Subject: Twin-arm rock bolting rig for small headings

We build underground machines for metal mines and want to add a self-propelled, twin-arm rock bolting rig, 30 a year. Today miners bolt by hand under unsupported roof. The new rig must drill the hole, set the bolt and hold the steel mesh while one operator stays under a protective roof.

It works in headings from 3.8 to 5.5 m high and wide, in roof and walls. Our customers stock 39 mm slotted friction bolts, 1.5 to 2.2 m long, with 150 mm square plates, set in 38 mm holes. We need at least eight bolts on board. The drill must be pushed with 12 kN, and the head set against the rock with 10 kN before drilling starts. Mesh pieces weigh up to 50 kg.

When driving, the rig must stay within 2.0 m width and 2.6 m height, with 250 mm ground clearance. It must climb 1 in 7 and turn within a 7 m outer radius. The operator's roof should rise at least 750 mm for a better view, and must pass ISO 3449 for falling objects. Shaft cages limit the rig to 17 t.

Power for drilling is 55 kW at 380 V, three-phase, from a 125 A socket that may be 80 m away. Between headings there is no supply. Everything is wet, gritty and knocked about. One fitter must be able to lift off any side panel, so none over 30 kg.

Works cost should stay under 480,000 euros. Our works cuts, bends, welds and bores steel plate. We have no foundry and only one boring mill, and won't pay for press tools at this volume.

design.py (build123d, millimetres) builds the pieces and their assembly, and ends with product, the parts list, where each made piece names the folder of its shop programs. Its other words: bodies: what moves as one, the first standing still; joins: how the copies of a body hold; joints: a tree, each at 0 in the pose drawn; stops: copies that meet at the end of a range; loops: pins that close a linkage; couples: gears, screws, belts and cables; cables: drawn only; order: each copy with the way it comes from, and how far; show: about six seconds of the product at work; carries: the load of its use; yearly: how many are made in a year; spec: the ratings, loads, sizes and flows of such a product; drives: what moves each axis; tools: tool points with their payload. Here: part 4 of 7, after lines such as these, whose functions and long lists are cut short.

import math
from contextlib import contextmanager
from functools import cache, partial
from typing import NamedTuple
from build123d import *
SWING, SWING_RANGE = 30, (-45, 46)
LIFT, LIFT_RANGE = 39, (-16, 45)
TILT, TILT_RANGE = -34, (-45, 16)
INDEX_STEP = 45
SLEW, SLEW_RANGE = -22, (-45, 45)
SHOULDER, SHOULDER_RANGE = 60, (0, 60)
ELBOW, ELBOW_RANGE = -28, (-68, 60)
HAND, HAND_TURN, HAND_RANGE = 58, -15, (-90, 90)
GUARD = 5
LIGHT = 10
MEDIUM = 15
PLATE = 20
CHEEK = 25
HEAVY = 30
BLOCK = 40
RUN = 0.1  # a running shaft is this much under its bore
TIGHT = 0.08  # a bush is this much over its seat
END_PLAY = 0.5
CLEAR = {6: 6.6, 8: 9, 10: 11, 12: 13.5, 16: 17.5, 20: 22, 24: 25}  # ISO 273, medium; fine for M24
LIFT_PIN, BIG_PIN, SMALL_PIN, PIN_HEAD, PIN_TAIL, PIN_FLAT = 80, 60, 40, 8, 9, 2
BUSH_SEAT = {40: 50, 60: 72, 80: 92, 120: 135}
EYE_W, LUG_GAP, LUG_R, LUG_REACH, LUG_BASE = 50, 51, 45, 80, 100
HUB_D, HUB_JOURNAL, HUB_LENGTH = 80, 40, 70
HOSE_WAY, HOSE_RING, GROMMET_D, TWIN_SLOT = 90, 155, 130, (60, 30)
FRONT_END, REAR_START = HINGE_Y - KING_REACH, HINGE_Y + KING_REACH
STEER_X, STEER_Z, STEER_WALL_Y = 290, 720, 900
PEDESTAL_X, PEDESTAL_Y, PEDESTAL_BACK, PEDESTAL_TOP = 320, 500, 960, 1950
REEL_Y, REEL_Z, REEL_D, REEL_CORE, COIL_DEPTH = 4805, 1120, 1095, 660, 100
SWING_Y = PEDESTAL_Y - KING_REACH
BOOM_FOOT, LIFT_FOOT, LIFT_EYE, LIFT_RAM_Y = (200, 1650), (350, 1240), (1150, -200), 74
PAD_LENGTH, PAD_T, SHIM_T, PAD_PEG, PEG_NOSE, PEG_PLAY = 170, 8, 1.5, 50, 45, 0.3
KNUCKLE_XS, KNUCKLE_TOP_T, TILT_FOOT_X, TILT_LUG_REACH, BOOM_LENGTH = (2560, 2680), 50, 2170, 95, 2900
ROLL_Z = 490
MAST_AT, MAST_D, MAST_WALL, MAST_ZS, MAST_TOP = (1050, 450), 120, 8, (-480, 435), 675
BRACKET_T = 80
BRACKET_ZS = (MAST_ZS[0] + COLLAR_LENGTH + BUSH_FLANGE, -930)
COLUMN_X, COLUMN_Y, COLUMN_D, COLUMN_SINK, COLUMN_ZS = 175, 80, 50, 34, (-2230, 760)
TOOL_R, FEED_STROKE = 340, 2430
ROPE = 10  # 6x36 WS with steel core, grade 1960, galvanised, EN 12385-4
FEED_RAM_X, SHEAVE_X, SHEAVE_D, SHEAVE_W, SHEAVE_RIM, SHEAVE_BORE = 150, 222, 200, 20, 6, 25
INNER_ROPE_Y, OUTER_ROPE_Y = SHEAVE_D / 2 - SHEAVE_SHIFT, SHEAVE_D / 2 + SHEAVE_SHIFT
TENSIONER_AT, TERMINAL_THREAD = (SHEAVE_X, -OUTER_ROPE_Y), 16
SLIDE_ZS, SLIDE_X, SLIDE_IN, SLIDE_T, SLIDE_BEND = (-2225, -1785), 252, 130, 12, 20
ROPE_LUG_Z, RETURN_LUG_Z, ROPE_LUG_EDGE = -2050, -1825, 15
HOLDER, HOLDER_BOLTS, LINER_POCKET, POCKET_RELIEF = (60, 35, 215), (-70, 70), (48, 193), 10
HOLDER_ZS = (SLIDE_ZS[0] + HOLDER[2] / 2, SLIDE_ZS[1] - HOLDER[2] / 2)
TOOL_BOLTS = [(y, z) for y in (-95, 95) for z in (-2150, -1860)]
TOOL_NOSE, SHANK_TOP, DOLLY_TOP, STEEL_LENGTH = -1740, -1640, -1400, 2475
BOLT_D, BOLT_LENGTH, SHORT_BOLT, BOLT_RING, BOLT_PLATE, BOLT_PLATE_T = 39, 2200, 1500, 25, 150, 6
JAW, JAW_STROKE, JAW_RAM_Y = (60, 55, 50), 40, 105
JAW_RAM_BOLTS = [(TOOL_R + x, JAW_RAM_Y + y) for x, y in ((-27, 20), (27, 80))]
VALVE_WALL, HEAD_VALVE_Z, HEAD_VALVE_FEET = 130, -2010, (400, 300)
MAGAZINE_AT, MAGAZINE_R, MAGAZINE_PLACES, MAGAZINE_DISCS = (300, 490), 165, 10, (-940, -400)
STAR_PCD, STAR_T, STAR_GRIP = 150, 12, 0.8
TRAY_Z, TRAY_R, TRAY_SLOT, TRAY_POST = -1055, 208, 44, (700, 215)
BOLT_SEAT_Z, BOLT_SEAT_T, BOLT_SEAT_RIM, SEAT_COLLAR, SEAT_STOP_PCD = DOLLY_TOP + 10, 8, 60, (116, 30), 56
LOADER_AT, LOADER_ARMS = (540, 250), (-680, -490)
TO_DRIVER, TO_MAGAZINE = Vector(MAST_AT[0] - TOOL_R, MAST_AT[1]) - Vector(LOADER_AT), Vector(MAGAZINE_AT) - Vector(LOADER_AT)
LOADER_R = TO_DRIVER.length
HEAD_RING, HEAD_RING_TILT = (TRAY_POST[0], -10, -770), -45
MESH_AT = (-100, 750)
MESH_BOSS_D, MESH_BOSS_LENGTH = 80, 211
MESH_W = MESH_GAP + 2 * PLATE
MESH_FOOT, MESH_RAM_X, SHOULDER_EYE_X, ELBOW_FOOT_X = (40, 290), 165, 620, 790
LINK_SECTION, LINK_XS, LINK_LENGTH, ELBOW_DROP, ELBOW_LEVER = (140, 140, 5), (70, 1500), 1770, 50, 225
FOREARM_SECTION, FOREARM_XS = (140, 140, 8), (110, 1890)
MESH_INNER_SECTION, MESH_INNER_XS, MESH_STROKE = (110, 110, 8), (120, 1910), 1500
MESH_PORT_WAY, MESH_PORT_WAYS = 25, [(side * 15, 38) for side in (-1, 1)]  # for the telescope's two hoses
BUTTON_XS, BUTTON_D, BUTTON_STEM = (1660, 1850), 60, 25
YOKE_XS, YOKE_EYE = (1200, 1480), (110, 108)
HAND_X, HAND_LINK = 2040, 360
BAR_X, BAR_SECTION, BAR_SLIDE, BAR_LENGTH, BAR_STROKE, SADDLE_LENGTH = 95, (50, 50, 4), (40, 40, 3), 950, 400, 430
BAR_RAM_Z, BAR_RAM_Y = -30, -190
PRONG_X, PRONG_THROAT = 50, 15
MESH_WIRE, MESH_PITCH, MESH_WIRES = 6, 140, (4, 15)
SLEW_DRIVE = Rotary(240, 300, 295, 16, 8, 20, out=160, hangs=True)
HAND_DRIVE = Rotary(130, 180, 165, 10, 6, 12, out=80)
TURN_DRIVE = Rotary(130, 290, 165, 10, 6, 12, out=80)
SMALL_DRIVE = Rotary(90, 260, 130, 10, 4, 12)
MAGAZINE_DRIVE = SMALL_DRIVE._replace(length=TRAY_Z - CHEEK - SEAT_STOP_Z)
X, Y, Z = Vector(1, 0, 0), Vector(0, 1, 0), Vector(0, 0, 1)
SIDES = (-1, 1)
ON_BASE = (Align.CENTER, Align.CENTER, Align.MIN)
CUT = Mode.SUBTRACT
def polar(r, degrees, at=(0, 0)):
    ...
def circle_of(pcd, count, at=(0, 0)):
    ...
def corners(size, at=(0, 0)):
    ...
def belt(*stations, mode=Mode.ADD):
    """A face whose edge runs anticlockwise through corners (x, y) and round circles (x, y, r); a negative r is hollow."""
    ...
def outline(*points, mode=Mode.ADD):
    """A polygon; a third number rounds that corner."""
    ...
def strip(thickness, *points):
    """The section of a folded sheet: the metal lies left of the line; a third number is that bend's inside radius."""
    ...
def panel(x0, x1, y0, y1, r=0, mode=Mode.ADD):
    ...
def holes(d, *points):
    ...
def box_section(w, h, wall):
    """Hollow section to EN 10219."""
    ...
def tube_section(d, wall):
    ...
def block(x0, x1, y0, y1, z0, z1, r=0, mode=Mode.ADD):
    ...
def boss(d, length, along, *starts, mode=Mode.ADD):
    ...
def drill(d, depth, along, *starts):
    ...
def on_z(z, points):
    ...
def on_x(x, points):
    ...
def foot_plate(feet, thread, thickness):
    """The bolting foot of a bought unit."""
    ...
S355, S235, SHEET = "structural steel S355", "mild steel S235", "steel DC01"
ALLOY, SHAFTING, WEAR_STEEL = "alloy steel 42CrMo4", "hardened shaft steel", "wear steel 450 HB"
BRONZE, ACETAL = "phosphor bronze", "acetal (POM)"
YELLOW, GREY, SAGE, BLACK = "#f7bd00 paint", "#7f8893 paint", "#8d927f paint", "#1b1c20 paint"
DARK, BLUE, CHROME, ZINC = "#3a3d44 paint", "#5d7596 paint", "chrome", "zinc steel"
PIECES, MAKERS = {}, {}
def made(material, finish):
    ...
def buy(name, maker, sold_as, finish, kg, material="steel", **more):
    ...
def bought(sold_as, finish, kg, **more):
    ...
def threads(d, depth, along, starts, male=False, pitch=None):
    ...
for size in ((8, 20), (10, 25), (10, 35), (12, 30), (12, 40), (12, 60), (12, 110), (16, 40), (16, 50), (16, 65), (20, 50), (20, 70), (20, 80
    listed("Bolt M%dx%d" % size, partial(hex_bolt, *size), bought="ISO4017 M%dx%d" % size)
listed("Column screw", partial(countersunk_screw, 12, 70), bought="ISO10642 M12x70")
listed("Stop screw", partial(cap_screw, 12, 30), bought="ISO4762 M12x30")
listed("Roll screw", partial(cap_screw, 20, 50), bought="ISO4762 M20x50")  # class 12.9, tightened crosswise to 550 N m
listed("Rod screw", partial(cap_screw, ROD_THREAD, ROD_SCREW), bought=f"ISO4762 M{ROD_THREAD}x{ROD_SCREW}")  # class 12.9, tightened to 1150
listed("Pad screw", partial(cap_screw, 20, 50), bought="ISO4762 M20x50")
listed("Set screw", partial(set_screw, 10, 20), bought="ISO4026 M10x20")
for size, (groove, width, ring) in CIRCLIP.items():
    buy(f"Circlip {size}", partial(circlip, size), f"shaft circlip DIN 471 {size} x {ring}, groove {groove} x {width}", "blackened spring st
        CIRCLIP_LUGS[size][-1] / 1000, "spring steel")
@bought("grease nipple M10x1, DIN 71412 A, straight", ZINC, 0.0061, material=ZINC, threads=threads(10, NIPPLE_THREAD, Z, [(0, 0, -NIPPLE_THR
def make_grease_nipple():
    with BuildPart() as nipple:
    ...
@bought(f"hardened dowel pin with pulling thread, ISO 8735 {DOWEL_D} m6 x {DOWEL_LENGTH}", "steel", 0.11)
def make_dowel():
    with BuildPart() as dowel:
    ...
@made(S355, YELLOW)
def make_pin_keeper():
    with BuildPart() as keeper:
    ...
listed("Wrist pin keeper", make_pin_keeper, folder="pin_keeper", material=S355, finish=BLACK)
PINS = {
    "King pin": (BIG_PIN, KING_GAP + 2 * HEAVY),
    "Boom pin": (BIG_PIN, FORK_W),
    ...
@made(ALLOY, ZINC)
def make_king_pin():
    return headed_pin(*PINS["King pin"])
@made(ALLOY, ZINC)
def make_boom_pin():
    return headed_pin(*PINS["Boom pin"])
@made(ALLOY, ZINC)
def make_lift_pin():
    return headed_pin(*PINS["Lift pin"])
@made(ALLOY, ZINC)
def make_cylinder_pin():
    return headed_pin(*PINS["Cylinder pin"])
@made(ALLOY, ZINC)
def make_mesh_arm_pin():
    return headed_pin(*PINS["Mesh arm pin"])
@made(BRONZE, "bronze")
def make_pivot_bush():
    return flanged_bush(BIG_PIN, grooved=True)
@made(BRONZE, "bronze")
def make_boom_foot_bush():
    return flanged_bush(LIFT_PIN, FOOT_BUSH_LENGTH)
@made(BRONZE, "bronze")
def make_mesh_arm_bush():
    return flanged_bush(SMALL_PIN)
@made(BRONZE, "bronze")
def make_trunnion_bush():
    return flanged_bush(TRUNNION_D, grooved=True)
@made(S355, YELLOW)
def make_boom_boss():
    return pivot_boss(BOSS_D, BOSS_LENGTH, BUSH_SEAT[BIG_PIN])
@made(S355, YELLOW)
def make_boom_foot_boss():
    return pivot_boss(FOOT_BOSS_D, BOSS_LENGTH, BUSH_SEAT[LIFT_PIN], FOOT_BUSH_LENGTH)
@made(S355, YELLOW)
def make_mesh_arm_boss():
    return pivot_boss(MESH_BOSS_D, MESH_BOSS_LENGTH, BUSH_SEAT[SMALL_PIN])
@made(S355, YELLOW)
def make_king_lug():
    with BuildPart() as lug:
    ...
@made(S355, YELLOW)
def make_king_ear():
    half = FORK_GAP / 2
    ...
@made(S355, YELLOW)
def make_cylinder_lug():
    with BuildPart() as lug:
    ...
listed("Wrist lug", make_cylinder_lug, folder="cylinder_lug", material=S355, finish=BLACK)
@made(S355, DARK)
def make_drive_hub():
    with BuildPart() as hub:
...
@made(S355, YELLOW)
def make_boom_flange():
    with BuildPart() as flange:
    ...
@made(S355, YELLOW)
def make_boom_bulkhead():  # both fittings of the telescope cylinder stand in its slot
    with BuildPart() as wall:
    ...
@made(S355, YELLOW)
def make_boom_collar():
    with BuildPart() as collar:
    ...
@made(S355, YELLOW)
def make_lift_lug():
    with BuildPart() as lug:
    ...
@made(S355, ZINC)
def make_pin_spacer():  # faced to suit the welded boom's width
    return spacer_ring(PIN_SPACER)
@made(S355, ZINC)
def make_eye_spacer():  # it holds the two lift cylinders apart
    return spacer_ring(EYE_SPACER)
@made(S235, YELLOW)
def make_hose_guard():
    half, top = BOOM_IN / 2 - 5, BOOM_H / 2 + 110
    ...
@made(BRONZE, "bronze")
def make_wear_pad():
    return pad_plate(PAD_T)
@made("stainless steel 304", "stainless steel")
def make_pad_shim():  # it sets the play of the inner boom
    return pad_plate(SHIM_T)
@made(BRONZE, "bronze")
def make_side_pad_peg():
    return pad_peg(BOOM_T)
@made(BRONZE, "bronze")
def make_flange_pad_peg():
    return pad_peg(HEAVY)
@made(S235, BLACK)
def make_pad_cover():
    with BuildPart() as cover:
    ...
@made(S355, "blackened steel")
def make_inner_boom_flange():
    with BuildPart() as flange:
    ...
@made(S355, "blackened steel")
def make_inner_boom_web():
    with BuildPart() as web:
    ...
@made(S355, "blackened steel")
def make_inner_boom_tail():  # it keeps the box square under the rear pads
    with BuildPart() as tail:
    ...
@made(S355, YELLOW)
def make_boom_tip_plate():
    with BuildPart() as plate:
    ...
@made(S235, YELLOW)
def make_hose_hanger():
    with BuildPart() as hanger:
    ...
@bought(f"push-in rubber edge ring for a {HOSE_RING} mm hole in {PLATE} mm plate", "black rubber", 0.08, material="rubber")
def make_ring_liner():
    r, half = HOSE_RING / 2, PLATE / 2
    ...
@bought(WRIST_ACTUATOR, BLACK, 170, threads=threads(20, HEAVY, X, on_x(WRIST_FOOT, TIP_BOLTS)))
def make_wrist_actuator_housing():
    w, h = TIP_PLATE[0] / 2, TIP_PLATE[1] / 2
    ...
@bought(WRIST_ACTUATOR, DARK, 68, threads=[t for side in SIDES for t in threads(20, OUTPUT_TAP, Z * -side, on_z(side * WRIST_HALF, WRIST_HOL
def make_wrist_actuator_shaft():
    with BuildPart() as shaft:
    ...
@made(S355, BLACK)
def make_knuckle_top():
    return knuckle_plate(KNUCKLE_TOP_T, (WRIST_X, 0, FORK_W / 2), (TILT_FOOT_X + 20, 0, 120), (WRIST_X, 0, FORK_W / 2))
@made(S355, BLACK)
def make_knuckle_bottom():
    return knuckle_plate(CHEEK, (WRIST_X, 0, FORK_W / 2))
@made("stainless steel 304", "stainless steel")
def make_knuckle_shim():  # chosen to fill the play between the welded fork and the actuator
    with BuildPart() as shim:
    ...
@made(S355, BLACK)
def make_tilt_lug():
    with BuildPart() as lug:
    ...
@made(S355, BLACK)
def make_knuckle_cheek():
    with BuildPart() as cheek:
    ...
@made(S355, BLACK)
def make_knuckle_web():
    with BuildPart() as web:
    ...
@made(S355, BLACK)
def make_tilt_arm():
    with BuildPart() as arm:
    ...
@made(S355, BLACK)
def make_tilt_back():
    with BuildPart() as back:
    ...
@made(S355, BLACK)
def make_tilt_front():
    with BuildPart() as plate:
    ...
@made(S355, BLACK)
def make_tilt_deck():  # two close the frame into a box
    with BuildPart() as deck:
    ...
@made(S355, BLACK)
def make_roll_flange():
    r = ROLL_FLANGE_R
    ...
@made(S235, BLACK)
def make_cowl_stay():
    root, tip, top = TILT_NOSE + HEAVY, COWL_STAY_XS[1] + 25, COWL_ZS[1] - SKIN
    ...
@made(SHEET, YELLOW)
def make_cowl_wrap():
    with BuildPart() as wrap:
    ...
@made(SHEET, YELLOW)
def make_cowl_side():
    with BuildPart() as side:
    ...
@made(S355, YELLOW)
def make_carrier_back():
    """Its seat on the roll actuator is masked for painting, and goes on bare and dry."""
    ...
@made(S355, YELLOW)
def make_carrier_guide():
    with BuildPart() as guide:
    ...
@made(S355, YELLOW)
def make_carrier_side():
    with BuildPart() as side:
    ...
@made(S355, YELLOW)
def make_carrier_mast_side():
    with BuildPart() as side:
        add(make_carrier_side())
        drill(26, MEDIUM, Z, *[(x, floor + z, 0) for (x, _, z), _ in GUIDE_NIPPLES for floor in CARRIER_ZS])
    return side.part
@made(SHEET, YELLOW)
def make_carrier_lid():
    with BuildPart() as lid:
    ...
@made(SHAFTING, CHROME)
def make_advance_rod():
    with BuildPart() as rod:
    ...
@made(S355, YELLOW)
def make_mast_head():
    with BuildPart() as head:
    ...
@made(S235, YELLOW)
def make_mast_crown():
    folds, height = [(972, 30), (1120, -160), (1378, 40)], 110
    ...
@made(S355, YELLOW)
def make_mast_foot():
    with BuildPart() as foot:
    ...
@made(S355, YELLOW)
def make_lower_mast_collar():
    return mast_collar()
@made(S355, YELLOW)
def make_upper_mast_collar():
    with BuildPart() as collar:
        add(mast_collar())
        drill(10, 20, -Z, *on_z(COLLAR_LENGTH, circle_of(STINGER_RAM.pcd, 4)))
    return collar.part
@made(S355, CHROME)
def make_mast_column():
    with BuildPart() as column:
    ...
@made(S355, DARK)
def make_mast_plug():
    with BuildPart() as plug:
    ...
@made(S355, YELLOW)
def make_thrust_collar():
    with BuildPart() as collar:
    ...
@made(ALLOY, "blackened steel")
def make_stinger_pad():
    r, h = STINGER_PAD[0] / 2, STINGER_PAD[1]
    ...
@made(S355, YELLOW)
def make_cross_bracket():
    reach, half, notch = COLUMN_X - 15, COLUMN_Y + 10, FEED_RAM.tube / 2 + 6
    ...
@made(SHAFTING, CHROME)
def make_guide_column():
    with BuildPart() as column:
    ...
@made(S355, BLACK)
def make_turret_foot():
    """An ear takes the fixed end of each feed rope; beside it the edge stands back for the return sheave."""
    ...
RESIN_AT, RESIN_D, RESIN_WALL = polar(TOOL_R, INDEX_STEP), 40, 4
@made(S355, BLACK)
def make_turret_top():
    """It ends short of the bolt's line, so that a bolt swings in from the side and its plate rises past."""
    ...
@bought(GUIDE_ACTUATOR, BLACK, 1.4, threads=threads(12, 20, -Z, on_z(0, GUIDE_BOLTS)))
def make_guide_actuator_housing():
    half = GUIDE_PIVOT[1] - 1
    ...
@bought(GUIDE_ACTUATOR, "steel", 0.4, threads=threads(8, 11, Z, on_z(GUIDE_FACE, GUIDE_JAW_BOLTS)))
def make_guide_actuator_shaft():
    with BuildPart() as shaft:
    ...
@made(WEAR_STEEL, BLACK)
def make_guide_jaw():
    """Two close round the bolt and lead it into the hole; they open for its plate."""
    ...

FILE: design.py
@made(S235, BLACK)
def make_resin_pipe():
    # It guides the hose of a hand-held cartridge launcher, which isn't part of the rig
    with BuildPart() as pipe:
        with BuildSketch():
            tube_section(RESIN_D, RESIN_WALL)
        extrude(amount=300)
    return pipe.part


@made(S235, BLACK)
def make_valve_wall():
    with BuildPart() as wall:
        with BuildSketch():
            panel(-230, 360, COLUMN_ZS[0], HEAD_VALVE_Z + 220, 15)
            holes(10, *corners(HEAD_VALVE_FEET, (0, HEAD_VALVE_Z)))
            holes(8, *[(295, HEAD_VALVE_Z + side * 180) for side in SIDES])
        extrude(amount=LIGHT)
    return wall.part


@bought("covered proportional valve block, 13 sections with reducing and relieving valves, pressure switch on the stinger's port, 24 V coils, 210 bar", BLACK, 42, material="aluminium")
def make_head_valve_block():
    with BuildPart() as valves:
        foot_plate(HEAD_VALVE_FEET, 10, MEDIUM)
        block(-180, 180, -200, 230, 0, 60)
        block(-184, 184, -340, 234, 20, 110, 10)
        for y in (-270, -120, 150):
            boss(42, 50, Z, *[(x, y, 105) for x in range(-140, 141, 70)])
    return valves.part


@bought("sealed CAN safety input and output module 24 V 5 W, 24 valve outputs, capped socket for a two-hand control, IP67", BLUE, 2, material="aluminium")
def make_head_module():
    with BuildPart() as module:
        block(-30, 30, -195, 195, 0, LIGHT)
        block(-55, 55, -160, 160, 0, 110, 10)
        drill(CLEAR[8], LIGHT, Z, *[(0, side * 180, 0) for side in SIDES])
    return module.part


@made(BRONZE, "bronze")
def make_rope_sheave():
    with BuildPart() as sheave:
        with BuildSketch():
            tube_section(SHEAVE_D + 2 * SHEAVE_RIM, (SHEAVE_D - SHEAVE_BORE) / 2 + SHEAVE_RIM)
        extrude(amount=SHEAVE_W)
        chamfer(sheave.edges().filter_by(GeomType.CIRCLE), 1)
        with BuildSketch(Plane.XZ):
            with Locations((SHEAVE_D / 2 + 10, SHEAVE_W / 2)):
                SlotCenterToCenter(20, ROPE + 1)
        revolve(mode=CUT)
    return sheave.part


ANCHOR_BLOCK_T, ANCHOR_BOLTS = 60, [(95, -55), (60, -80)]
ANCHOR_Z = BRACKET_ZS[1] + BRACKET_T + ANCHOR_BLOCK_T


@made(WEAR_STEEL, BLACK)
def make_rope_anchor():
    """It holds the fixed end of the return rope; the feed rope runs past its tip."""
    pad = 14
    inside, outside, tip = SHEAVE_X - pad, SHEAVE_X + pad, -INNER_ROPE_Y - pad
    with BuildPart() as anchor:
        with BuildSketch():
            outline((40, -100, 8), (140, -100, 8), (140, -53, 5), (inside, -53, 8), (inside, tip, 12), (outside, tip, 12),
                    (outside, -35, 5), (80, -35, 5), (40, -75, 5))
            holes(CLEAR[12], *ANCHOR_BOLTS)
            holes(TERMINAL_THREAD, (SHEAVE_X, -INNER_ROPE_Y))
        extrude(amount=HEAVY)
    return anchor.part


@made(S355, BLACK)
def make_anchor_block():
    with BuildPart() as packing:
        with BuildSketch():
            outline((40, -100, 8), (140, -100, 8), (140, -40, 5), (75, -40, 5), (40, -75, 5))
            holes(CLEAR[12], *ANCHOR_BOLTS)
        extrude(amount=ANCHOR_BLOCK_T)
    return packing.part


TERMINAL_STUD, TERMINAL_HEX, TERMINAL_SLEEVE, TERMINALS = 24, 22, (18, 80), {"Rope terminal": 90, "Rope tensioner": 340}


def rope_terminal(length):
    d, swaged = TERMINAL_SLEEVE
    with BuildPart() as terminal:
        with BuildSketch(Plane.XZ):
            outline((0, 0), (d / 2, 0), (d / 2, length - ROPE), (ROPE / 2 + 1, length), (0, length))
        revolve()
        with BuildSketch():
            RegularPolygon(TERMINAL_HEX / 2, 6, major_radius=False)
        extrude(amount=length - swaged)
        boss(TERMINAL_THREAD, TERMINAL_STUD, -Z, (0, 0, 0))
    return terminal.part


for name, kind in zip(TERMINALS, ("swaged stud terminal", "swaged rigging screw with lock nuts, 80 mm take-up,")):
    buy(name, partial(rope_terminal, TERMINALS[name]), f"{kind} M{TERMINAL_THREAD} for {ROPE} mm wire rope, breaks at 78 kN", "stainless steel", TERMINALS[name] / 380,
        threads=threads(TERMINAL_THREAD, TERMINAL_STUD, -Z, [(0, 0, 0)], True))


@made(S235, DARK)
def make_tool_slide():
    half, toe = SLIDE_IN + SLIDE_T, COLUMN_X - HOLDER[0] / 2
    with BuildPart() as slide:
        with BuildSketch(Plane.XY.offset(SLIDE_ZS[0])):
            strip(SLIDE_T, (toe, -half), (SLIDE_X, -half, SLIDE_BEND), (SLIDE_X, half, SLIDE_BEND), (toe, half))
        extrude(amount=SLIDE_ZS[1] - SLIDE_ZS[0])
        drill(CLEAR[10], 2 * half, Y, *[(COLUMN_X, -half, z + dz) for z in HOLDER_ZS for dz in HOLDER_BOLTS])
        drill(12, SLIDE_T, -X, *on_x(SLIDE_X, TOOL_BOLTS))
    return slide.part


@made(S355, DARK)
def make_rope_lug():
    with BuildPart() as lug:
        with BuildSketch():
            panel(SHEAVE_X - ROPE_LUG_EDGE, SLIDE_X - SLIDE_T, INNER_ROPE_Y - ROPE_LUG_EDGE, INNER_ROPE_Y + ROPE_LUG_EDGE)
            holes(TERMINAL_THREAD, (SHEAVE_X, INNER_ROPE_Y))
        extrude(amount=HEAVY)
    return lug.part


@made(S355, DARK)
def make_return_lug():
    """It lies in the slide's bend, and is welded along its top and its inner side, clear of the terminal and the liner holder."""
    x, y, web = SHEAVE_X - ROPE_LUG_EDGE, OUTER_ROPE_Y - ROPE_LUG_EDGE, SLIDE_X - SLIDE_T
    with BuildPart() as lug:
        with BuildSketch():
            outline((x, y), (web, y), (web, SLIDE_IN, SLIDE_BEND), (x, SLIDE_IN))
            holes(TERMINAL_THREAD, (SHEAVE_X, OUTER_ROPE_Y))
        extrude(amount=HEAVY)
    return lug.part


# Liners and their holders: y runs outward from the column's axis
HOLDER_BACK, LINER_BACK, LEDGE_Y = SLIDE_IN - COLUMN_Y - SHIM_T, 34, 28.5
LINER_HALF, LINER_LENGTH = LINER_POCKET[0] / 2 - RUN, LINER_POCKET[1] - 1
LINER_APEX = (COLUMN_D / 2 + 0.3) * math.sqrt(2)
LINER_SECTION = [(-LINER_HALF, LINER_BACK), (-LINER_HALF, 14), (14 - LINER_APEX, 14), (28 - LINER_APEX, 28),
                 (LINER_APEX - 28, 28), (LINER_APEX - 14, 14), (LINER_HALF, 14), (LINER_HALF, LINER_BACK)]


@made(ACETAL, "black plastic")
def make_slide_liner():
    with BuildPart() as liner:
        with BuildSketch():
            outline(*LINER_SECTION)
        extrude(amount=LINER_LENGTH / 2, both=True)
    return liner.part


@made(S355, ZINC)
def make_liner_holder():
    """Its pocket backs the liner on three sides and keeps it at both ends; the column closes the pocket."""
    (w, h, length), (pocket_w, pocket_length) = HOLDER, LINER_POCKET
    with BuildPart() as holder:
        block(-w / 2, w / 2, HOLDER_BACK - h, HOLDER_BACK, -length / 2, length / 2)
        block(-pocket_w / 2, pocket_w / 2, 0, LEDGE_Y, -length / 2, length / 2, mode=CUT)
        with BuildSketch(Plane.XZ):
            Rectangle(*LINER_POCKET)
            with Locations(*corners((pocket_w - POCKET_RELIEF, pocket_length))):
                Circle(POCKET_RELIEF / 2)
        extrude(amount=-LINER_BACK, mode=CUT)
        drill(10, h, -Y, *[(0, HOLDER_BACK, z) for z in HOLDER_BOLTS])
    return holder.part


@made("stainless steel 304", "stainless steel")
def make_holder_shim():
    """Chosen to suit the bent slide, and changed for wear: it slips in from the side once the bolts are slack."""
    w, _, length = HOLDER
    with BuildPart() as shim:
        with BuildSketch():
            Rectangle(w, length)
            with Locations(*[(w / 2, z) for z in HOLDER_BOLTS]):
                SlotCenterToCenter(w, CLEAR[10], mode=CUT)
        extrude(amount=SHIM_T)
    return shim.part


TOOL_BASE, CRADLE_T = SLIDE_X - TOOL_R, 28
ROCK_DRILL = "hydraulic rock drill 8 kW, 65 Hz, 150 bar, with rotation motor 300 N m, 300 rpm, R32 shank"
BOLT_DRIVER = "hydraulic bolt hammer 250 J with rotation motor 300 N m and driving dolly with rubber-lined socket"


def tool_cradle():
    block(TOOL_BASE, TOOL_BASE + CRADLE_T, -112, 112, TOOL_BOLTS[0][1] - 25, TOOL_BOLTS[1][1] + 25)
    drill(CLEAR[12], CRADLE_T, X, *on_x(TOOL_BASE, TOOL_BOLTS))
    rotor_room(60, TOOL_NOSE, RUN)


@bought(ROCK_DRILL, BLACK, 72)
def make_rock_drill():
    with BuildPart() as drifter:
        boss(115, 110, -Z, (0, 0, TOOL_NOSE))  # front head
        block(-72, 150, -72, 72, TOOL_NOSE - 230, TOOL_NOSE - 100, 20)  # gear housing
        block(-70, 70, -68, 68, TOOL_NOSE - 540, TOOL_NOSE - 210, 12)  # intermediate part and cylinder
        block(-74, 76, -74, 74, TOOL_NOSE - 600, TOOL_NOSE - 520, 14)  # back head
        boss(95, 190, -Z, (112, 0, TOOL_NOSE - 220))  # rotation motor
        boss(20, 500, -Z, *[(40, side * 70, TOOL_NOSE - 110) for side in SIDES])  # side bolts
        for side in SIDES:
            boss(125, 60, Y * side, (10, side * 60, TOOL_NOSE - 320))  # accumulators
        boss(125, 140, X, (60, 0, TOOL_NOSE - 490))
        tool_cradle()
    return drifter.part


@bought(ROCK_DRILL, "steel", 3, threads=threads(32, 50, -Z, [(0, 0, SHANK_TOP)], True, 12.7))
def make_shank_adapter():
    with BuildPart() as shank:
        rotor_room(60, TOOL_NOSE, 0)
        boss(45, SHANK_TOP - TOOL_NOSE - 50, Z, (0, 0, TOOL_NOSE))
        boss(32, 50, -Z, (0, 0, SHANK_TOP))  # R32 rope thread, ISO 10208
    return shank.part


@bought("drill steel R32 - hex 25 - R25, 2475 long", "blackened steel", 10,
        threads=threads(32, 50, Z, [(0, 0, 0)], pitch=12.7) + threads(25, 40, -Z, [(0, 0, STEEL_LENGTH)], True, 12.7))
def make_drill_steel():
    with BuildPart() as steel:
        with BuildSketch():
            RegularPolygon(12.7, 6, major_radius=False)
        extrude(amount=STEEL_LENGTH - 40)
        boss(45, 120, Z, (0, 0, 0))
        boss(25, 40, -Z, (0, 0, STEEL_LENGTH))
        drill(32, 50, Z, (0, 0, 0))
    return steel.part


@bought("carbide button bit 38 mm, R25", "brass", 0.5, threads=threads(25, 40, Z, [(0, 0, 0)], pitch=12.7))
def make_drill_bit():
    with BuildPart() as bit:
        Cone(16.5, 19, 70, align=ON_BASE)
        boss(8, 4, Z, *on_z(70, circle_of(24, 5)))
        drill(25, 40, Z, (0, 0, 0))
    return bit.part


@bought(BOLT_DRIVER, DARK, 52)
def make_bolt_driver():
    with BuildPart() as driver:
        boss(110, 90, -Z, (0, 0, TOOL_NOSE))
        block(-70, 70, -70, 70, TOOL_NOSE - 520, TOOL_NOSE - 80, 15)
        boss(85, 200, -Z, (80, 0, TOOL_NOSE - 100))
        tool_cradle()
    return driver.part


@bought(BOLT_DRIVER, "blackened steel", 5)
def make_driver_dolly():
    with BuildPart() as dolly:
        rotor_room(60, TOOL_NOSE, 0)
        boss(38, DOLLY_TOP - TOOL_NOSE, Z, (0, 0, TOOL_NOSE))
        boss(66, 70, -Z, (0, 0, DOLLY_TOP))
        drill(BOLT_D + 11, BOLT_RING, -Z, (0, 0, DOLLY_TOP))
        chamfer(dolly.edges().group_by(Axis.Z)[-1].sort_by(SortBy.RADIUS)[0], 6)
    return dolly.part


def friction_bolt(length):
    r = BOLT_D / 2
    with BuildPart() as bolt:
        with BuildSketch(Plane.XZ):
            outline((r - 2.5, 0), (r + 5.5, 0), (r + 5.5, BOLT_RING), (r, BOLT_RING), (r, length - 60), (r - 5, length), (r - 7.5, length), (r - 2.5, length - 60))
        revolve()
        block(0, BOLT_D, -6, 6, 30, length, mode=CUT)
    return bolt.part


buy("Rock bolt", partial(friction_bolt, BOLT_LENGTH), f"slotted friction rock bolt 39 x {BOLT_LENGTH}, galvanised", ZINC, 3.9, prop=True)
buy("Short rock bolt", partial(friction_bolt, SHORT_BOLT), f"slotted friction rock bolt 39 x {SHORT_BOLT}, galvanised", ZINC, 2.7, prop=True)


@bought("rock bolt plate 150 x 150 x 6", "blackened steel", 1, prop=True)
def make_rock_plate():
    with BuildPart() as plate:
        with BuildSketch():
            RectangleRounded(BOLT_PLATE, BOLT_PLATE, 22)
            holes(BOLT_D + 3, (0, 0))
        extrude(amount=BOLT_PLATE_T)
    return plate.part


JAW_RESERVE = 5  # stroke left when a loader jaw has closed on its bolt
JAW_CYLINDER = f"hydraulic block cylinder 25/16 x {JAW_STROKE + JAW_RESERVE}, 210 bar"
JAW_AXIS = JAW[2] / 2 + 0.2


@bought(JAW_CYLINDER, BLACK, 1.8)
def make_jaw_cylinder_barrel():
    with BuildPart() as barrel:
        block(-17, 17, JAW_RAM_Y, JAW_RAM_Y + 100, 0, JAW[2] + 10)
        block(-38, 38, JAW_RAM_Y + 8, JAW_RAM_Y + 100, 0, 8)
        drill(CLEAR[8], 8, Z, *[(x - TOOL_R, y, 0) for x, y in JAW_RAM_BOLTS])
        drill(25, 20 + JAW_STROKE + JAW_RESERVE, Y, (0, JAW_RAM_Y + 25, JAW_AXIS))
        drill(16 + RUN, 25, Y, (0, JAW_RAM_Y, JAW_AXIS))
    return barrel.part


@bought(JAW_CYLINDER, CHROME, 0.3, threads=threads(12, 16, -Y, [(0, JAW[1] + 1, JAW_AXIS)], True))
def make_jaw_cylinder_rod():
    with BuildPart() as rod:
        boss(25 - RUN, 20, Y, (0, JAW_RAM_Y + 25, JAW_AXIS))
        boss(16, JAW_RAM_Y + 24 - JAW[1], Y, (0, JAW[1] + 1, JAW_AXIS))
        boss(12, 16, -Y, (0, JAW[1] + 1, JAW_AXIS))
    return rod.part


JAW_BORE, JAW_PARTED = 31, 20  # shut, the jaws guide the steel, 29.3 across corners; parted, they pass bit and coupling


def jaw_blank():
    with BuildPart() as blank:
        with BuildSketch():
            panel(-JAW[0] / 2, JAW[0] / 2, 1, JAW[1] + 1, 4)
        extrude(amount=JAW[2])
    return blank.part


@made(WEAR_STEEL, "blackened steel")
def make_centralizer_jaw():
    with BuildPart() as jaw:
        add(jaw_blank())
        drill(JAW_BORE, JAW[2], Z, (0, 0, 0))
        drill(12, 22, -Y, (0, JAW[1] + 1, JAW[2] / 2))
    return jaw.part


# ---------------------------------------------------------------- Magazine and loader

POST_BOX = (60, 60, 6)
SPINDLE_D, SPINDLE_WALL = 50, 6
MAGAZINE_TOP, LOADER_TOP = MAGAZINE_DISCS[1] + 50, LOADER_ARMS[1] + 40
SPINDLE_Z = TRAY_Z + 1 + HUB_LENGTH
MAGAZINE_STEP = 360 / MAGAZINE_PLACES
MAGAZINE_TURN = 360 - MAGAZINE_STEP


def bearing_of(way):
    return math.degrees(math.atan2(way.Y, way.X))


# The loader picks a bolt where its circle cuts the magazine's, and hands it over while the drill is on the hole
HAND_OVER = bearing_of(TO_DRIVER)
PICK = bearing_of(TO_MAGAZINE) - math.degrees(math.acos((TO_MAGAZINE.length**2 + LOADER_R**2 - MAGAZINE_R**2) / (2 * TO_MAGAZINE.length * LOADER_R)))
GATE = bearing_of(Vector(polar(LOADER_R, PICK)) - TO_MAGAZINE)


@made(S355, BLACK)
def make_tray_post():
    with BuildPart() as post:
        with BuildSketch(Plane.XY.offset(TRAY_Z)):
            box_section(*POST_BOX)
        extrude(amount=MAST_ZS[0] - HEAVY - TRAY_Z)
    return post.part


@made(S355, YELLOW)
def make_magazine_tray():
    """Short bolts stand on it; those of 1800 to 2200 reach through the slot to the bolt seat, and leave by the gate at the loader."""
    with BuildPart() as tray:
        with BuildSketch():
            belt((*MAGAZINE_AT, 90), (*LOADER_AT, 85), (*TRAY_POST, 55))
            with Locations(MAGAZINE_AT):
                Circle(TRAY_R)
                SlotArc(Edge.make_circle(MAGAZINE_R, start_angle=GATE, end_angle=GATE + MAGAZINE_TURN), TRAY_SLOT, mode=CUT)
                with Locations(polar(50, PICK - 94, polar(MAGAZINE_R, GATE))):
                    SlotCenterToCenter(100, TRAY_SLOT + 6, rotation=PICK - 94, mode=CUT)
            for at in (MAGAZINE_AT, LOADER_AT):
                holes(BUSH_SEAT[BIG_PIN] + 2, at)
                holes(SMALL_DRIVE.thread, *circle_of(SMALL_DRIVE.pcd, 4, at))
        extrude(amount=CHEEK)
    return tray.part


@made(S235, YELLOW)
def make_tray_rim():
    with BuildPart() as rim:
        with BuildSketch(Plane.XZ):
            panel(TRAY_R - GUARD - 3, TRAY_R - 3, -45, 0)
        revolve(revolution_arc=330)
    return rim.part


@made(S355, YELLOW)
def make_bolt_seat():
    """Stowed under the tray for short bolts. Let down on its stop, it carries long ones at the height at which the loader swings them over the dolly."""
    with BuildPart() as seat:
        with BuildSketch():
            tube_section(2 * MAGAZINE_R + BOLT_SEAT_RIM, BOLT_SEAT_RIM)
            for turn in (45, 135):
                Rectangle(2 * MAGAZINE_R, 40, rotation=turn)
            Circle(MAGAZINE_DRIVE.pcd / 2 + 10)
            holes(MAGAZINE_DRIVE.d + 3, (0, 0))
        extrude(amount=BOLT_SEAT_T)
    return seat.part

@made(S355, YELLOW)
def make_bolt_seat_collar():
    with BuildPart() as collar:
        Cylinder(SEAT_COLLAR[0] / 2, SEAT_COLLAR[1], align=ON_BASE)
        Hole((MAGAZINE_DRIVE.d + 0.6) / 2)
        chamfer(collar.edges().filter_by(GeomType.CIRCLE), 1)
        drill(10, SEAT_COLLAR[0] / 2, X, (0, 0, SEAT_COLLAR[1] / 2))
    return collar.part


@made(S355, DARK)
def make_bolt_seat_stop():
    with BuildPart() as stop:
        with BuildSketch():
            Circle(SEAT_COLLAR[0] / 2)
            holes(30, (0, 0))
            holes(CLEAR[8], *circle_of(SEAT_STOP_PCD, 4))
        extrude(amount=BOLT_SEAT_T)
    return stop.part


@made(S235, YELLOW)
def make_hose_ring():
    face = TRAY_POST[1] - POST_BOX[1] / 2 - HEAD_RING[1]
    with BuildPart() as ring:
        with BuildSketch():
            belt((16, face), (-16, face), (0, 0, HOSE_RING / 2 + 15))
            holes(HOSE_RING, (0, 0))
        extrude(amount=PLATE)
    return ring.part


def spindle(top):
    with BuildPart() as tube:
        with BuildSketch(Plane.XY.offset(SPINDLE_Z)):
            tube_section(SPINDLE_D, SPINDLE_WALL)
        extrude(amount=top - SPINDLE_Z)
    return tube.part


@made(S355, BLACK)
def make_magazine_shaft():
    return spindle(MAGAZINE_TOP)


@made(S355, BLACK)
def make_loader_shaft():
    return spindle(LOADER_TOP)


@bought(f"push-in plug for tube {SPINDLE_D} x {SPINDLE_WALL}", "black rubber", 0.02, material="rubber")
def make_tube_plug():
    with BuildPart() as plug:
        boss(SPINDLE_D, 5, Z, (0, 0, 0))
        boss(SPINDLE_D - 2 * SPINDLE_WALL + 1, 14, -Z, (0, 0, 0))
        rims = plug.edges().filter_by(GeomType.CIRCLE).sort_by(Axis.Z)
        chamfer([rims[0], rims[-1]], 2)
        drill(SPINDLE_D / 2, 14, -Z, (0, 0, 0))
    return plug.part


@made(S235, YELLOW)
def make_magazine_disc():
    with BuildPart() as disc:
        with BuildSketch():
            Circle(MAGAZINE_R)
            holes(SPINDLE_D + 0.4, (0, 0))
            with PolarLocations(MAGAZINE_R, MAGAZINE_PLACES):
                Circle(BOLT_D / 2 + 1, mode=CUT)
            holes(8, *circle_of(STAR_PCD, 4))
        extrude(amount=LIGHT)
    return disc.part


@made("rubber NBR", "black rubber")
def make_magazine_star():
    with BuildPart() as star:
        with BuildSketch():
            Circle(MAGAZINE_R + 8)
            holes(SPINDLE_D + 40, (0, 0))
            with PolarLocations(MAGAZINE_R, MAGAZINE_PLACES):
                Circle(BOLT_D / 2 - STAR_GRIP, mode=CUT)
            holes(CLEAR[8], *circle_of(STAR_PCD, 4))
        extrude(amount=STAR_T)
    return star.part


GRIP_FINGER, GRIP_HALF = 20, 28


@made(S355, BLACK)
def make_loader_arm():
    """The bolt lies in the corner of its hook."""
    r, tip = BOLT_D / 2, LOADER_R + BOLT_D / 2 + GRIP_FINGER
    with BuildPart() as arm:
        with BuildSketch():
            outline((0, -45), (tip, -45, 20), (tip, 12, 4), (LOADER_R + r + 6, 12), (LOADER_R + r, 4), (LOADER_R + r, -r, 15), (LOADER_R - r - 5, -r, 10),
                    (LOADER_R - r - 12, GRIP_HALF, 4), (LOADER_R - 115, GRIP_HALF), (LOADER_R - 160, 45), (0, 45))
            Circle(45)
            holes(SPINDLE_D + 0.4, (0, 0))
            holes(8, *[(LOADER_R + JAW_RESERVE - y, x - TOOL_R) for x, y in JAW_RAM_BOLTS])
        extrude(amount=MEDIUM)
    return arm.part


@made(WEAR_STEEL, BLACK)
def make_loader_jaw():
    """Its slanted face presses the bolt into the corner of the arm."""
    face, back = round(BOLT_D / math.sqrt(2), 1), JAW[1] + 1
    with BuildPart() as jaw:
        with BuildSketch():
            outline((-15, face + 15), (GRIP_HALF - 4, face - GRIP_HALF + 4), (GRIP_HALF, face - GRIP_HALF + 4), (GRIP_HALF, back, 4), (-15, back, 4))
        extrude(amount=JAW[2])
        drill(12, 20, -Y, (0, back, JAW[2] / 2))
    return jaw.part


# ---------------------------------------------------------------- Mesh arm

LINK_HALF = LINK_SECTION[0] / 2


@made(S355, YELLOW)
def make_turntable():
    with BuildPart() as table:
        with BuildSketch():
            panel(-130, MESH_RAM_X + 75, -MESH_W / 2 - 12, MESH_W / 2 + 12, 30)
            holes(CLEAR[16], *output_holes(SLEW_DRIVE))
        extrude(amount=BLOCK)
    return table.part


@made(S355, YELLOW)
def make_turntable_cheek():
    with BuildPart() as cheek:
        with BuildSketch():
            belt((-100, BLOCK), (MESH_RAM_X - 55, BLOCK), (*MESH_FOOT, 55))
            holes(SMALL_PIN, MESH_FOOT)
        extrude(amount=PLATE)
    return cheek.part


@made(S355, YELLOW)
def make_mesh_link():
    with BuildPart() as tube:
        with BuildSketch(Plane.YZ.offset(LINK_XS[0])):
            box_section(*LINK_SECTION)
        extrude(amount=LINK_XS[1] - LINK_XS[0])
    return tube.part


@made(S355, YELLOW)
def make_link_doubler():  # it takes both cylinders' forks to the tube's webs
    with BuildPart() as plate:
        with BuildSketch():
            panel(SHOULDER_EYE_X - 130, ELBOW_FOOT_X + 130, 5 - LINK_HALF, LINK_HALF - 5, 30)
        extrude(amount=PLATE)
    return plate.part


@made(S355, YELLOW)
def make_link_foot_plate():
    with BuildPart() as plate:
        with BuildSketch():
            belt((0, 0, 62), (LINK_XS[0] + 200, 0, 45))
            holes(MESH_BOSS_D + 0.4, (0, 0))
        extrude(amount=LIGHT)
    return plate.part


@made(S355, YELLOW)
def make_link_nose_plate():
    with BuildPart() as plate:
        with BuildSketch():
            belt((LINK_LENGTH, -ELBOW_DROP, 60), (LINK_XS[1], 55), (LINK_XS[1] - 170, 0, 45))
            holes(MESH_BOSS_D + 0.4, (LINK_LENGTH, -ELBOW_DROP))
        extrude(amount=LIGHT)
    return plate.part


ELBOW_WALL = FOREARM_XS[0] - BLOCK
ELBOW_ZS = (-140, ELBOW_DROP + LINK_HALF + 10)


@made(S355, YELLOW)
def make_elbow_plate():
    with BuildPart() as plate:
        with BuildSketch():
            outline((-70, ELBOW_ZS[0], 10), (70, ELBOW_ZS[0], 10), (MESH_W / 2, -70), (MESH_W / 2, ELBOW_ZS[1], 10), (-MESH_W / 2, ELBOW_ZS[1], 10),
                    (-MESH_W / 2, -70))
            holes(CLEAR[12], (0, ELBOW_DROP))
            holes(MESH_PORT_WAY, *[(y, ELBOW_DROP + z) for y, z in MESH_PORT_WAYS])
        extrude(amount=BLOCK)
    return plate.part


@made(S355, YELLOW)
def make_elbow_cheek():
    with BuildPart() as cheek:
        with BuildSketch():
            belt((ELBOW_WALL, -70), (ELBOW_WALL, ELBOW_ZS[1] - 15), (0, 0, 55))
            holes(SMALL_PIN, (0, 0))
        extrude(amount=PLATE)
    return cheek.part


@made(S355, YELLOW)
def make_elbow_lever():
    with BuildPart() as lever:
        with BuildSketch():
            belt((ELBOW_WALL, ELBOW_ZS[0] - 20), (ELBOW_WALL, -20), (ELBOW_WALL - PLATE, -20), (0, -ELBOW_LEVER, LUG_R))
            holes(SMALL_PIN, (0, -ELBOW_LEVER))
        extrude(amount=PLATE)
    return lever.part


@made(S355, YELLOW)
def make_mesh_forearm():
    with BuildPart() as tube:
        with BuildSketch(Plane.YZ.offset(FOREARM_XS[0])):
            box_section(*FOREARM_SECTION)
        extrude(amount=FOREARM_XS[1] - FOREARM_XS[0])
        for across in (Y, Z):
            drill(BUTTON_STEM, 2 * LINK_HALF, across, *[X * x - across * LINK_HALF for x in BUTTON_XS])
    return tube.part


@made(S355, YELLOW)
def make_forearm_collar():  # it stiffens the tube's mouth under the front buttons
    w, h, wall = FOREARM_SECTION
    with BuildPart() as collar:
        with BuildSketch():
            RectangleRounded(w + 2 * LIGHT, h + 2 * PLATE, 20)
            RectangleRounded(w - 2 * wall, h - 2 * wall, wall, mode=CUT)
        extrude(amount=MEDIUM)
    return collar.part


@made(S235, YELLOW)
def make_hose_yoke():
    with BuildPart() as yoke:
        with BuildSketch():
            belt(*[(side * YOKE_EYE[0], YOKE_EYE[1], YOKE_EYE[1] - LINK_HALF) for side in SIDES])
            holes(56, *[(side * YOKE_EYE[0], YOKE_EYE[1]) for side in SIDES])
        extrude(amount=LIGHT)
    return yoke.part


@made(ACETAL, "black plastic")
def make_wear_button():
    with BuildPart() as button:
        boss(BUTTON_D, LINK_HALF - FOREARM_SECTION[2] - MESH_INNER_SECTION[0] / 2 - SHIM_T - 0.3, -Z, (0, 0, 0))
        boss(BUTTON_STEM + TIGHT, 12, Z, (0, 0, 0))
        chamfer(button.edges().sort_by(Axis.Z)[-1], 1)
    return button.part


@made("stainless steel 304", "stainless steel")
def make_button_shim():  # chosen to suit the two tubes as rolled
    with BuildPart() as shim:
        with BuildSketch():
            tube_section(BUTTON_D, (BUTTON_D - BUTTON_STEM - 0.4) / 2)
        extrude(amount=SHIM_T)
    return shim.part


@made(S355, BLACK)
def make_mesh_inner_tube():
    with BuildPart() as tube:
        with BuildSketch(Plane.YZ.offset(MESH_INNER_XS[0])):
            box_section(*MESH_INNER_SECTION)
        extrude(amount=MESH_INNER_XS[1] - MESH_INNER_XS[0])
    return tube.part


HAND_HALF = HAND_DRIVE.length / 2


@made(S355, BLACK)
def make_mesh_tip_plate():
    with BuildPart() as plate:
        with BuildSketch():
            panel(-LINK_HALF, HAND_HALF + MEDIUM + 8, -LINK_HALF - 10, LINK_HALF + 10, 10)
            holes(CLEAR[12], (0, 0))
        extrude(amount=MEDIUM)
    return plate.part


@made(S355, BLACK)
def make_hand_bracket():
    root = MESH_INNER_XS[1] + MEDIUM - HAND_X
    with BuildPart() as bracket:
        with BuildSketch():
            belt((root, LINK_HALF), (root, -LINK_HALF), (0, 0, 100))
            holes(HAND_DRIVE.thread, *circle_of(HAND_DRIVE.pcd, HAND_DRIVE.count))
            holes(90, (0, 0))
        extrude(amount=MEDIUM)
    return bracket.part


@made(S355, BLACK)
def make_hand_link():
    with BuildPart() as link:
        with BuildSketch():
            belt((HAND_LINK, -70), (HAND_LINK, 70), (0, 0, 62))
            holes(CLEAR[10], *output_holes(HAND_DRIVE))
        extrude(amount=PLATE)
    return link.part


@made(S355, BLACK)
def make_hand_rib():
    with BuildPart() as rib:
        with BuildSketch():
            outline((115, -HAND_HALF), (HAND_LINK, -HAND_HALF), (HAND_LINK, 60), (170, 60))
        extrude(amount=LIGHT)
    return rib.part


@made(S355, YELLOW)
def make_hand_table():
    with BuildPart() as table:
        with BuildSketch():
            RectangleRounded(210, 210, 30)
            holes(TURN_DRIVE.thread, *circle_of(TURN_DRIVE.pcd, TURN_DRIVE.count))
        extrude(amount=MEDIUM)
    return table.part


@made(S355, BLACK)
def make_crossbar_saddle():
    with BuildPart() as saddle:
        with BuildSketch():
            RectangleRounded(2 * BAR_X + BAR_SECTION[0], SADDLE_LENGTH, 10)
            holes(CLEAR[10], *output_holes(TURN_DRIVE))
        extrude(amount=LIGHT)
    return saddle.part


@made(S355, BLACK)
def make_crossbar_tube():
    with BuildPart() as tube:
        with BuildSketch(Plane.XZ):
            box_section(*BAR_SECTION)
        extrude(amount=BAR_LENGTH / 2, both=True)
    return tube.part


@made(S355, BLACK)
def make_crossbar_slide():
    with BuildPart() as tube:
        with BuildSketch(Plane.XZ):
            box_section(*BAR_SLIDE)
        extrude(amount=BAR_LENGTH - 150)
    return tube.part


@made(S355, BLACK)
def make_crossbar_lug():
    with BuildPart() as lug:
        with BuildSketch():
            belt((22, 0), (-22, 0), (0, BAR_RAM_Z, 20))
            holes(CLEAR[8], (0, BAR_RAM_Z))
        extrude(amount=LIGHT)
    return lug.part


BAR_TOP = LIGHT + BAR_SECTION[1]


@made(S355, BLACK)
def make_mesh_hook():
    far = -BAR_X - PRONG_X - LIGHT
    with BuildPart() as hook:
        with BuildSketch():
            outline((-28, BAR_RAM_Z - 22, 8), (28, BAR_RAM_Z - 22, 8), (28, BAR_TOP), (far, BAR_TOP), (far, LIGHT, 8))
            holes(CLEAR[8], (0, BAR_RAM_Z))
        extrude(amount=LIGHT)
    return hook.part


@made(S355, BLACK)
def make_hook_prong():
    """It enters the mesh; when the hooks spread, a cross wire runs into its notch and lies under the barb."""
    wire, barb = BAR_TOP + MESH_WIRE + 2, PRONG_THROAT + 22
    with BuildPart() as prong:
        with BuildSketch():
            outline((0, LIGHT + 5), (barb + 8, BAR_TOP - 18), (barb + 8, BAR_TOP - 4), (PRONG_THROAT, BAR_TOP - 1, 2), (PRONG_THROAT, wire, 2), (barb, wire + 4),
                    (barb, wire + 12), (8, wire + 42, 4), (0, wire + 42))
        extrude(amount=LIGHT)
    return prong.part


@bought("welded mesh strap 1960 x 420, 6 mm wire", "steel", 3.3, prop=True)
def make_mesh_strap():
    xs, ys = [[(k - (count - 1) / 2) * MESH_PITCH for k in range(count)] for count in MESH_WIRES]
    with BuildPart() as mesh:
        boss(MESH_WIRE, 2 * xs[-1] + 20, X, *[(xs[0] - 10, y, MESH_WIRE / 2) for y in ys])
        boss(MESH_WIRE, 2 * ys[-1] + 20, Y, *[(x, ys[0] - 10, 1.5 * MESH_WIRE - 1) for x in xs])
    return mesh.part


# ---------------------------------------------------------------- Bodies, joints and the order of assembly

HERE = Location()

PLACES = {name: [] for name in PIECES}
BODIES, JOINS, JOINTS, STOPS, LOOPS, COUPLES, DRIVES, ORDER = {}, [], [], [], [], [], [], []
BENCHES = [ORDER]
HOIST, HAND_REACH = 1500, 78


def flat(z):
    """A plate drawn in x and y, rising from z."""
    return Pos(0, 0, z)


def side_on(y0, y1):
    """A plate drawn in x and z, between y0 and y1."""
    return Location(Plane.XZ.offset(-max(y0, y1)))


def end_on(x0, x1):
    """A plate drawn in y and z, between x0 and x1."""
    return Location(Plane.YZ.offset(min(x0, x1)))


def facing(at, z, x=None):
    return Location(Plane(at, x_dir=x, z_dir=z))


def numbers(vector):
    return [round(v, 6) for v in vector]


@contextmanager
def aside(name):
    """What is put inside is built on a bench, to be fitted as one."""
    BENCHES.append([])
    yield
    ORDER.append({"group": name, "steps": BENCHES.pop()})


class Body:
    """What moves as one. Places and ways are given in its frame."""

    def __init__(self, name, frame=HERE):
        self.name, self.frame = name, frame
        BODIES.setdefault(name, [])

    def at(self, place):
        return Body(self.name, self.frame * place)

    def point(self, *at):
        return (self.frame * Pos(*at)).position

    def vector(self, along):
        return self.point(along) - self.frame.position

    def step(self, names, way):
        """way: a direction, a move of that length, or a list of moves, from the piece's place outward."""
        if isinstance(way, list):
            BENCHES[-1].append({"put": names, "path": [numbers(self.vector(move)) for move in way]})
        else:
            BENCHES[-1].append({"put": names, "from": numbers(self.vector(way.normalized())), "travel": round(way.length) if way.length > 2 else HOIST})

    def place(self, piece, place=HERE, **joins):
        PLACES[piece].append(self.frame * place)
        name = f"{piece}-{len(PLACES[piece])}"
        BODIES[self.name].append(name)
        JOINS.extend([name, other, kind] for kind, others in joins.items() for other in ([others] if isinstance(others, str) else others))
        return name

    def put(self, piece, place=HERE, way=Z, **joins):
        self.step([name := self.place(piece, place, **joins)], way)
        return name

    def fit(self, group, way):
        self.step([f"@{group}"], way)

    def screw(self, piece, out, points, *onward, reach=HAND_REACH):
        piece = piece if piece in PIECES else f"Bolt {piece}"
        self.step([self.place(piece, facing(at, out)) for at in points], [out * reach, *onward] if onward else out * reach)

    def fork(self, place, base, piece="Cylinder lug", gap=LUG_GAP, t=PLATE):
        """Two lugs about the z of place, whose x points at the plate that they are welded to."""
        return [self.at(place).put(piece, flat(z), -X * 150, weld=base) for z in (gap / 2, -gap / 2 - t)]

    def bushes(self, piece, place, width, seat):
        for side in SIDES:
            self.at(place).put(piece, facing(Z * (side * width / 2), Z * -side), Z * (side * 60), press=seat)

    def nipple(self, at, out):
        self.put("Grease nipple", facing(at, out), out * 20)

    def dowels(self, out, points, seats):
        for at in points:
            self.put("Dowel", facing(at, out), out * HAND_REACH, press=seats)

    def pin(self, piece, at, toward, lug, *onward, pliers=(), spacer=0):
        """A pin pushed in toward its circlip. The flat of its head lies against a keeper on lug."""
        d, grip = PINS[piece]
        head, back = facing(at, toward) * flat((spacer - grip) / 2), toward * -(grip + 20)
        way = [back, *onward] if onward else back
        keeper = "Pin keeper" if PIECES[lug.rpartition("-")[0]]["finish"] == YELLOW else "Wrist pin keeper"
        self.put(keeper, head * Pos(d / 2 + PIN_FLAT + RUN, 0, -PIN_HEAD), way, weld=lug)
        pin = self.put(piece, head, way)
        if spacer:
            self.put("Pin spacer", head * flat(grip - spacer), toward * 40)
        self.put(f"Circlip {d}", head * flat(grip + END_PLAY), [toward * 12, *pliers] if pliers else toward * 12, snap=pin)

    def panel_part(self, piece, place, thickness, reach=40):
        seat = self.at(place)
        seat.step([seat.place(name) for name in (piece, f"{piece} lens") if name in PIECES], Z * 100)
        seat.put("Panel nut", facing(-Z * thickness, -Z), -Z * reach)

    def joint(self, name, kind, on, at, axis, span=None, pose=0, **more):
        if span:
            more["range"] = [round(end - pose, 2) for end in span]
        JOINTS.append({"name": name, "type": kind, "on": on.name, "moves": self.name, "at": list(self.point(at)), "axis": list(self.vector(axis)), **more})


def drive(joint, by, rated, speed, brake=True):
    """rated: at working pressure and on a cylinder's shortest lever; peak: where the relief valve opens."""
    DRIVES.append({"joint": joint, "by": by, "rated": rated, "peak": round(1.15 * rated), "speed": speed, "brake": brake})


def pinned_ram(name, label, base, foot, link, eye, axis, way):
    """A cylinder between a pin of base and a pin of link. In its own frame z runs to the rod, y along the pins."""
    start, end, across = base.point(foot), link.point(eye), base.vector(axis)
    frame = facing(start, end - start, across.cross(end - start))
    out = (end - start).length - RAMS[name].closed
    barrel, rod = Body(f"{label} barrel", frame), Body(f"{label} rod", frame * flat(out))
    barrel.step(pair := [barrel.place(f"{name} cylinder barrel"), rod.place(f"{name} cylinder rod")], way)
    barrel.joint(f"{label} cylinder pivot", "hinge", base, (0, 0, 0), Y)
    rod.joint(f"{label} cylinder", "slide", barrel, (0, 0, RAMS[name].closed / 2), Z, (0, RAMS[name].stroke), out)
    LOOPS.append({"between": [rod.name, link.name], "at": list(end), "axis": list(across)})
    return pair


def fixed_ram(name, holder, mover, place, out, way):
    """A cylinder whose barrel is bolted to holder and whose rod, run out by so much, is bolted to mover."""
    pair = [holder.place(f"{name} cylinder barrel", place), Body(mover.name, holder.frame).place(f"{name} cylinder rod", place * flat(out))]
    holder.step(pair, way)
    return pair


def rotary(name, holder, mover, place, bolt, turn=0, way=None):
    """An actuator bolted to holder, whose shaft belongs to mover."""
    unit, seat = ROTARIES[name][0], holder.at(place)
    pair = [seat.place(f"{name} housing"), Body(mover.name, seat.frame).place(f"{name} shaft", Rot(0, 0, turn))]
    out, z = (Z, flange_z(unit) + unit.flange) if unit.out else (-Z, -unit.flange)
    seat.step(pair, way or out * (unit.length + 100))
    seat.screw(bolt, out, on_z(z, circle_of(unit.pcd, unit.count)), out * unit.length)
    return pair


def turned(side):
    """Leaves a left-hand assembly as it is, and turns it round for the right."""
    return Rot(0, 0, 90 - 90 * side)


front, rear = Body("front frame"), Body("rear frame")
post = Body("swing post", Pos(0, SWING_Y, 0) * Rot(0, 0, SWING - 90))
boom = Body("boom", post.frame * Pos(BOOM_FOOT[0], 0, BOOM_FOOT[1]) * Rot(0, -LIFT, 0))
inner, knuckle = Body("inner boom", boom.frame), Body("wrist knuckle", boom.frame)
tilt = Body("wrist", boom.frame * Pos(BOOM_LENGTH, 0, 0) * Rot(0, -TILT, 0))
carrier = Body("head carrier", tilt.frame * flat(ROLL_Z))
mast = Body("mast", carrier.frame)
turret = Body("turret", mast.frame * Pos(*MAST_AT) * Rot(0, 0, INDEX_STEP))
SLEW_FACE = PEDESTAL_TOP + CHEEK - flange_z(SLEW_DRIVE)
turntable = Body("mesh turntable", Pos(*MESH_AT, SLEW_FACE) * Rot(0, 0, SLEW - 90))
link = Body("mesh link", turntable.frame * Pos(MESH_FOOT[0], 0, MESH_FOOT[1]) * Rot(0, -SHOULDER, 0))
forearm = Body("mesh forearm", link.frame * Pos(LINK_LENGTH, 0, -ELBOW_DROP) * Rot(0, -ELBOW, 0))
mesh_inner = Body("mesh inner tube", forearm.frame * flat(ELBOW_DROP))
hand = Body("mesh hand", mesh_inner.frame * Pos(HAND_X, 0, 0) * Rot(0, -HAND, 0))
BAR_SEAT = facing((HAND_LINK + MEDIUM + TURN_DRIVE.length, 0, 0), X, -Z)
crossbar = Body("crossbar", hand.frame * BAR_SEAT * Rot(0, 0, HAND_TURN))
canopy, reel = Body("canopy"), Body("cable reel", Pos(0, REEL_Y, REEL_Z))

STEER_FOOT_Y, STEER_EYE_Y = STEER_WALL_Y + HEAVY + LUG_REACH, REAR_START - LUG_REACH
TIP_YOKE = flat(10) * end_on(MESH_INNER_XS[1], MESH_INNER_XS[1] + LIGHT)
TOOL_POINTS = {}
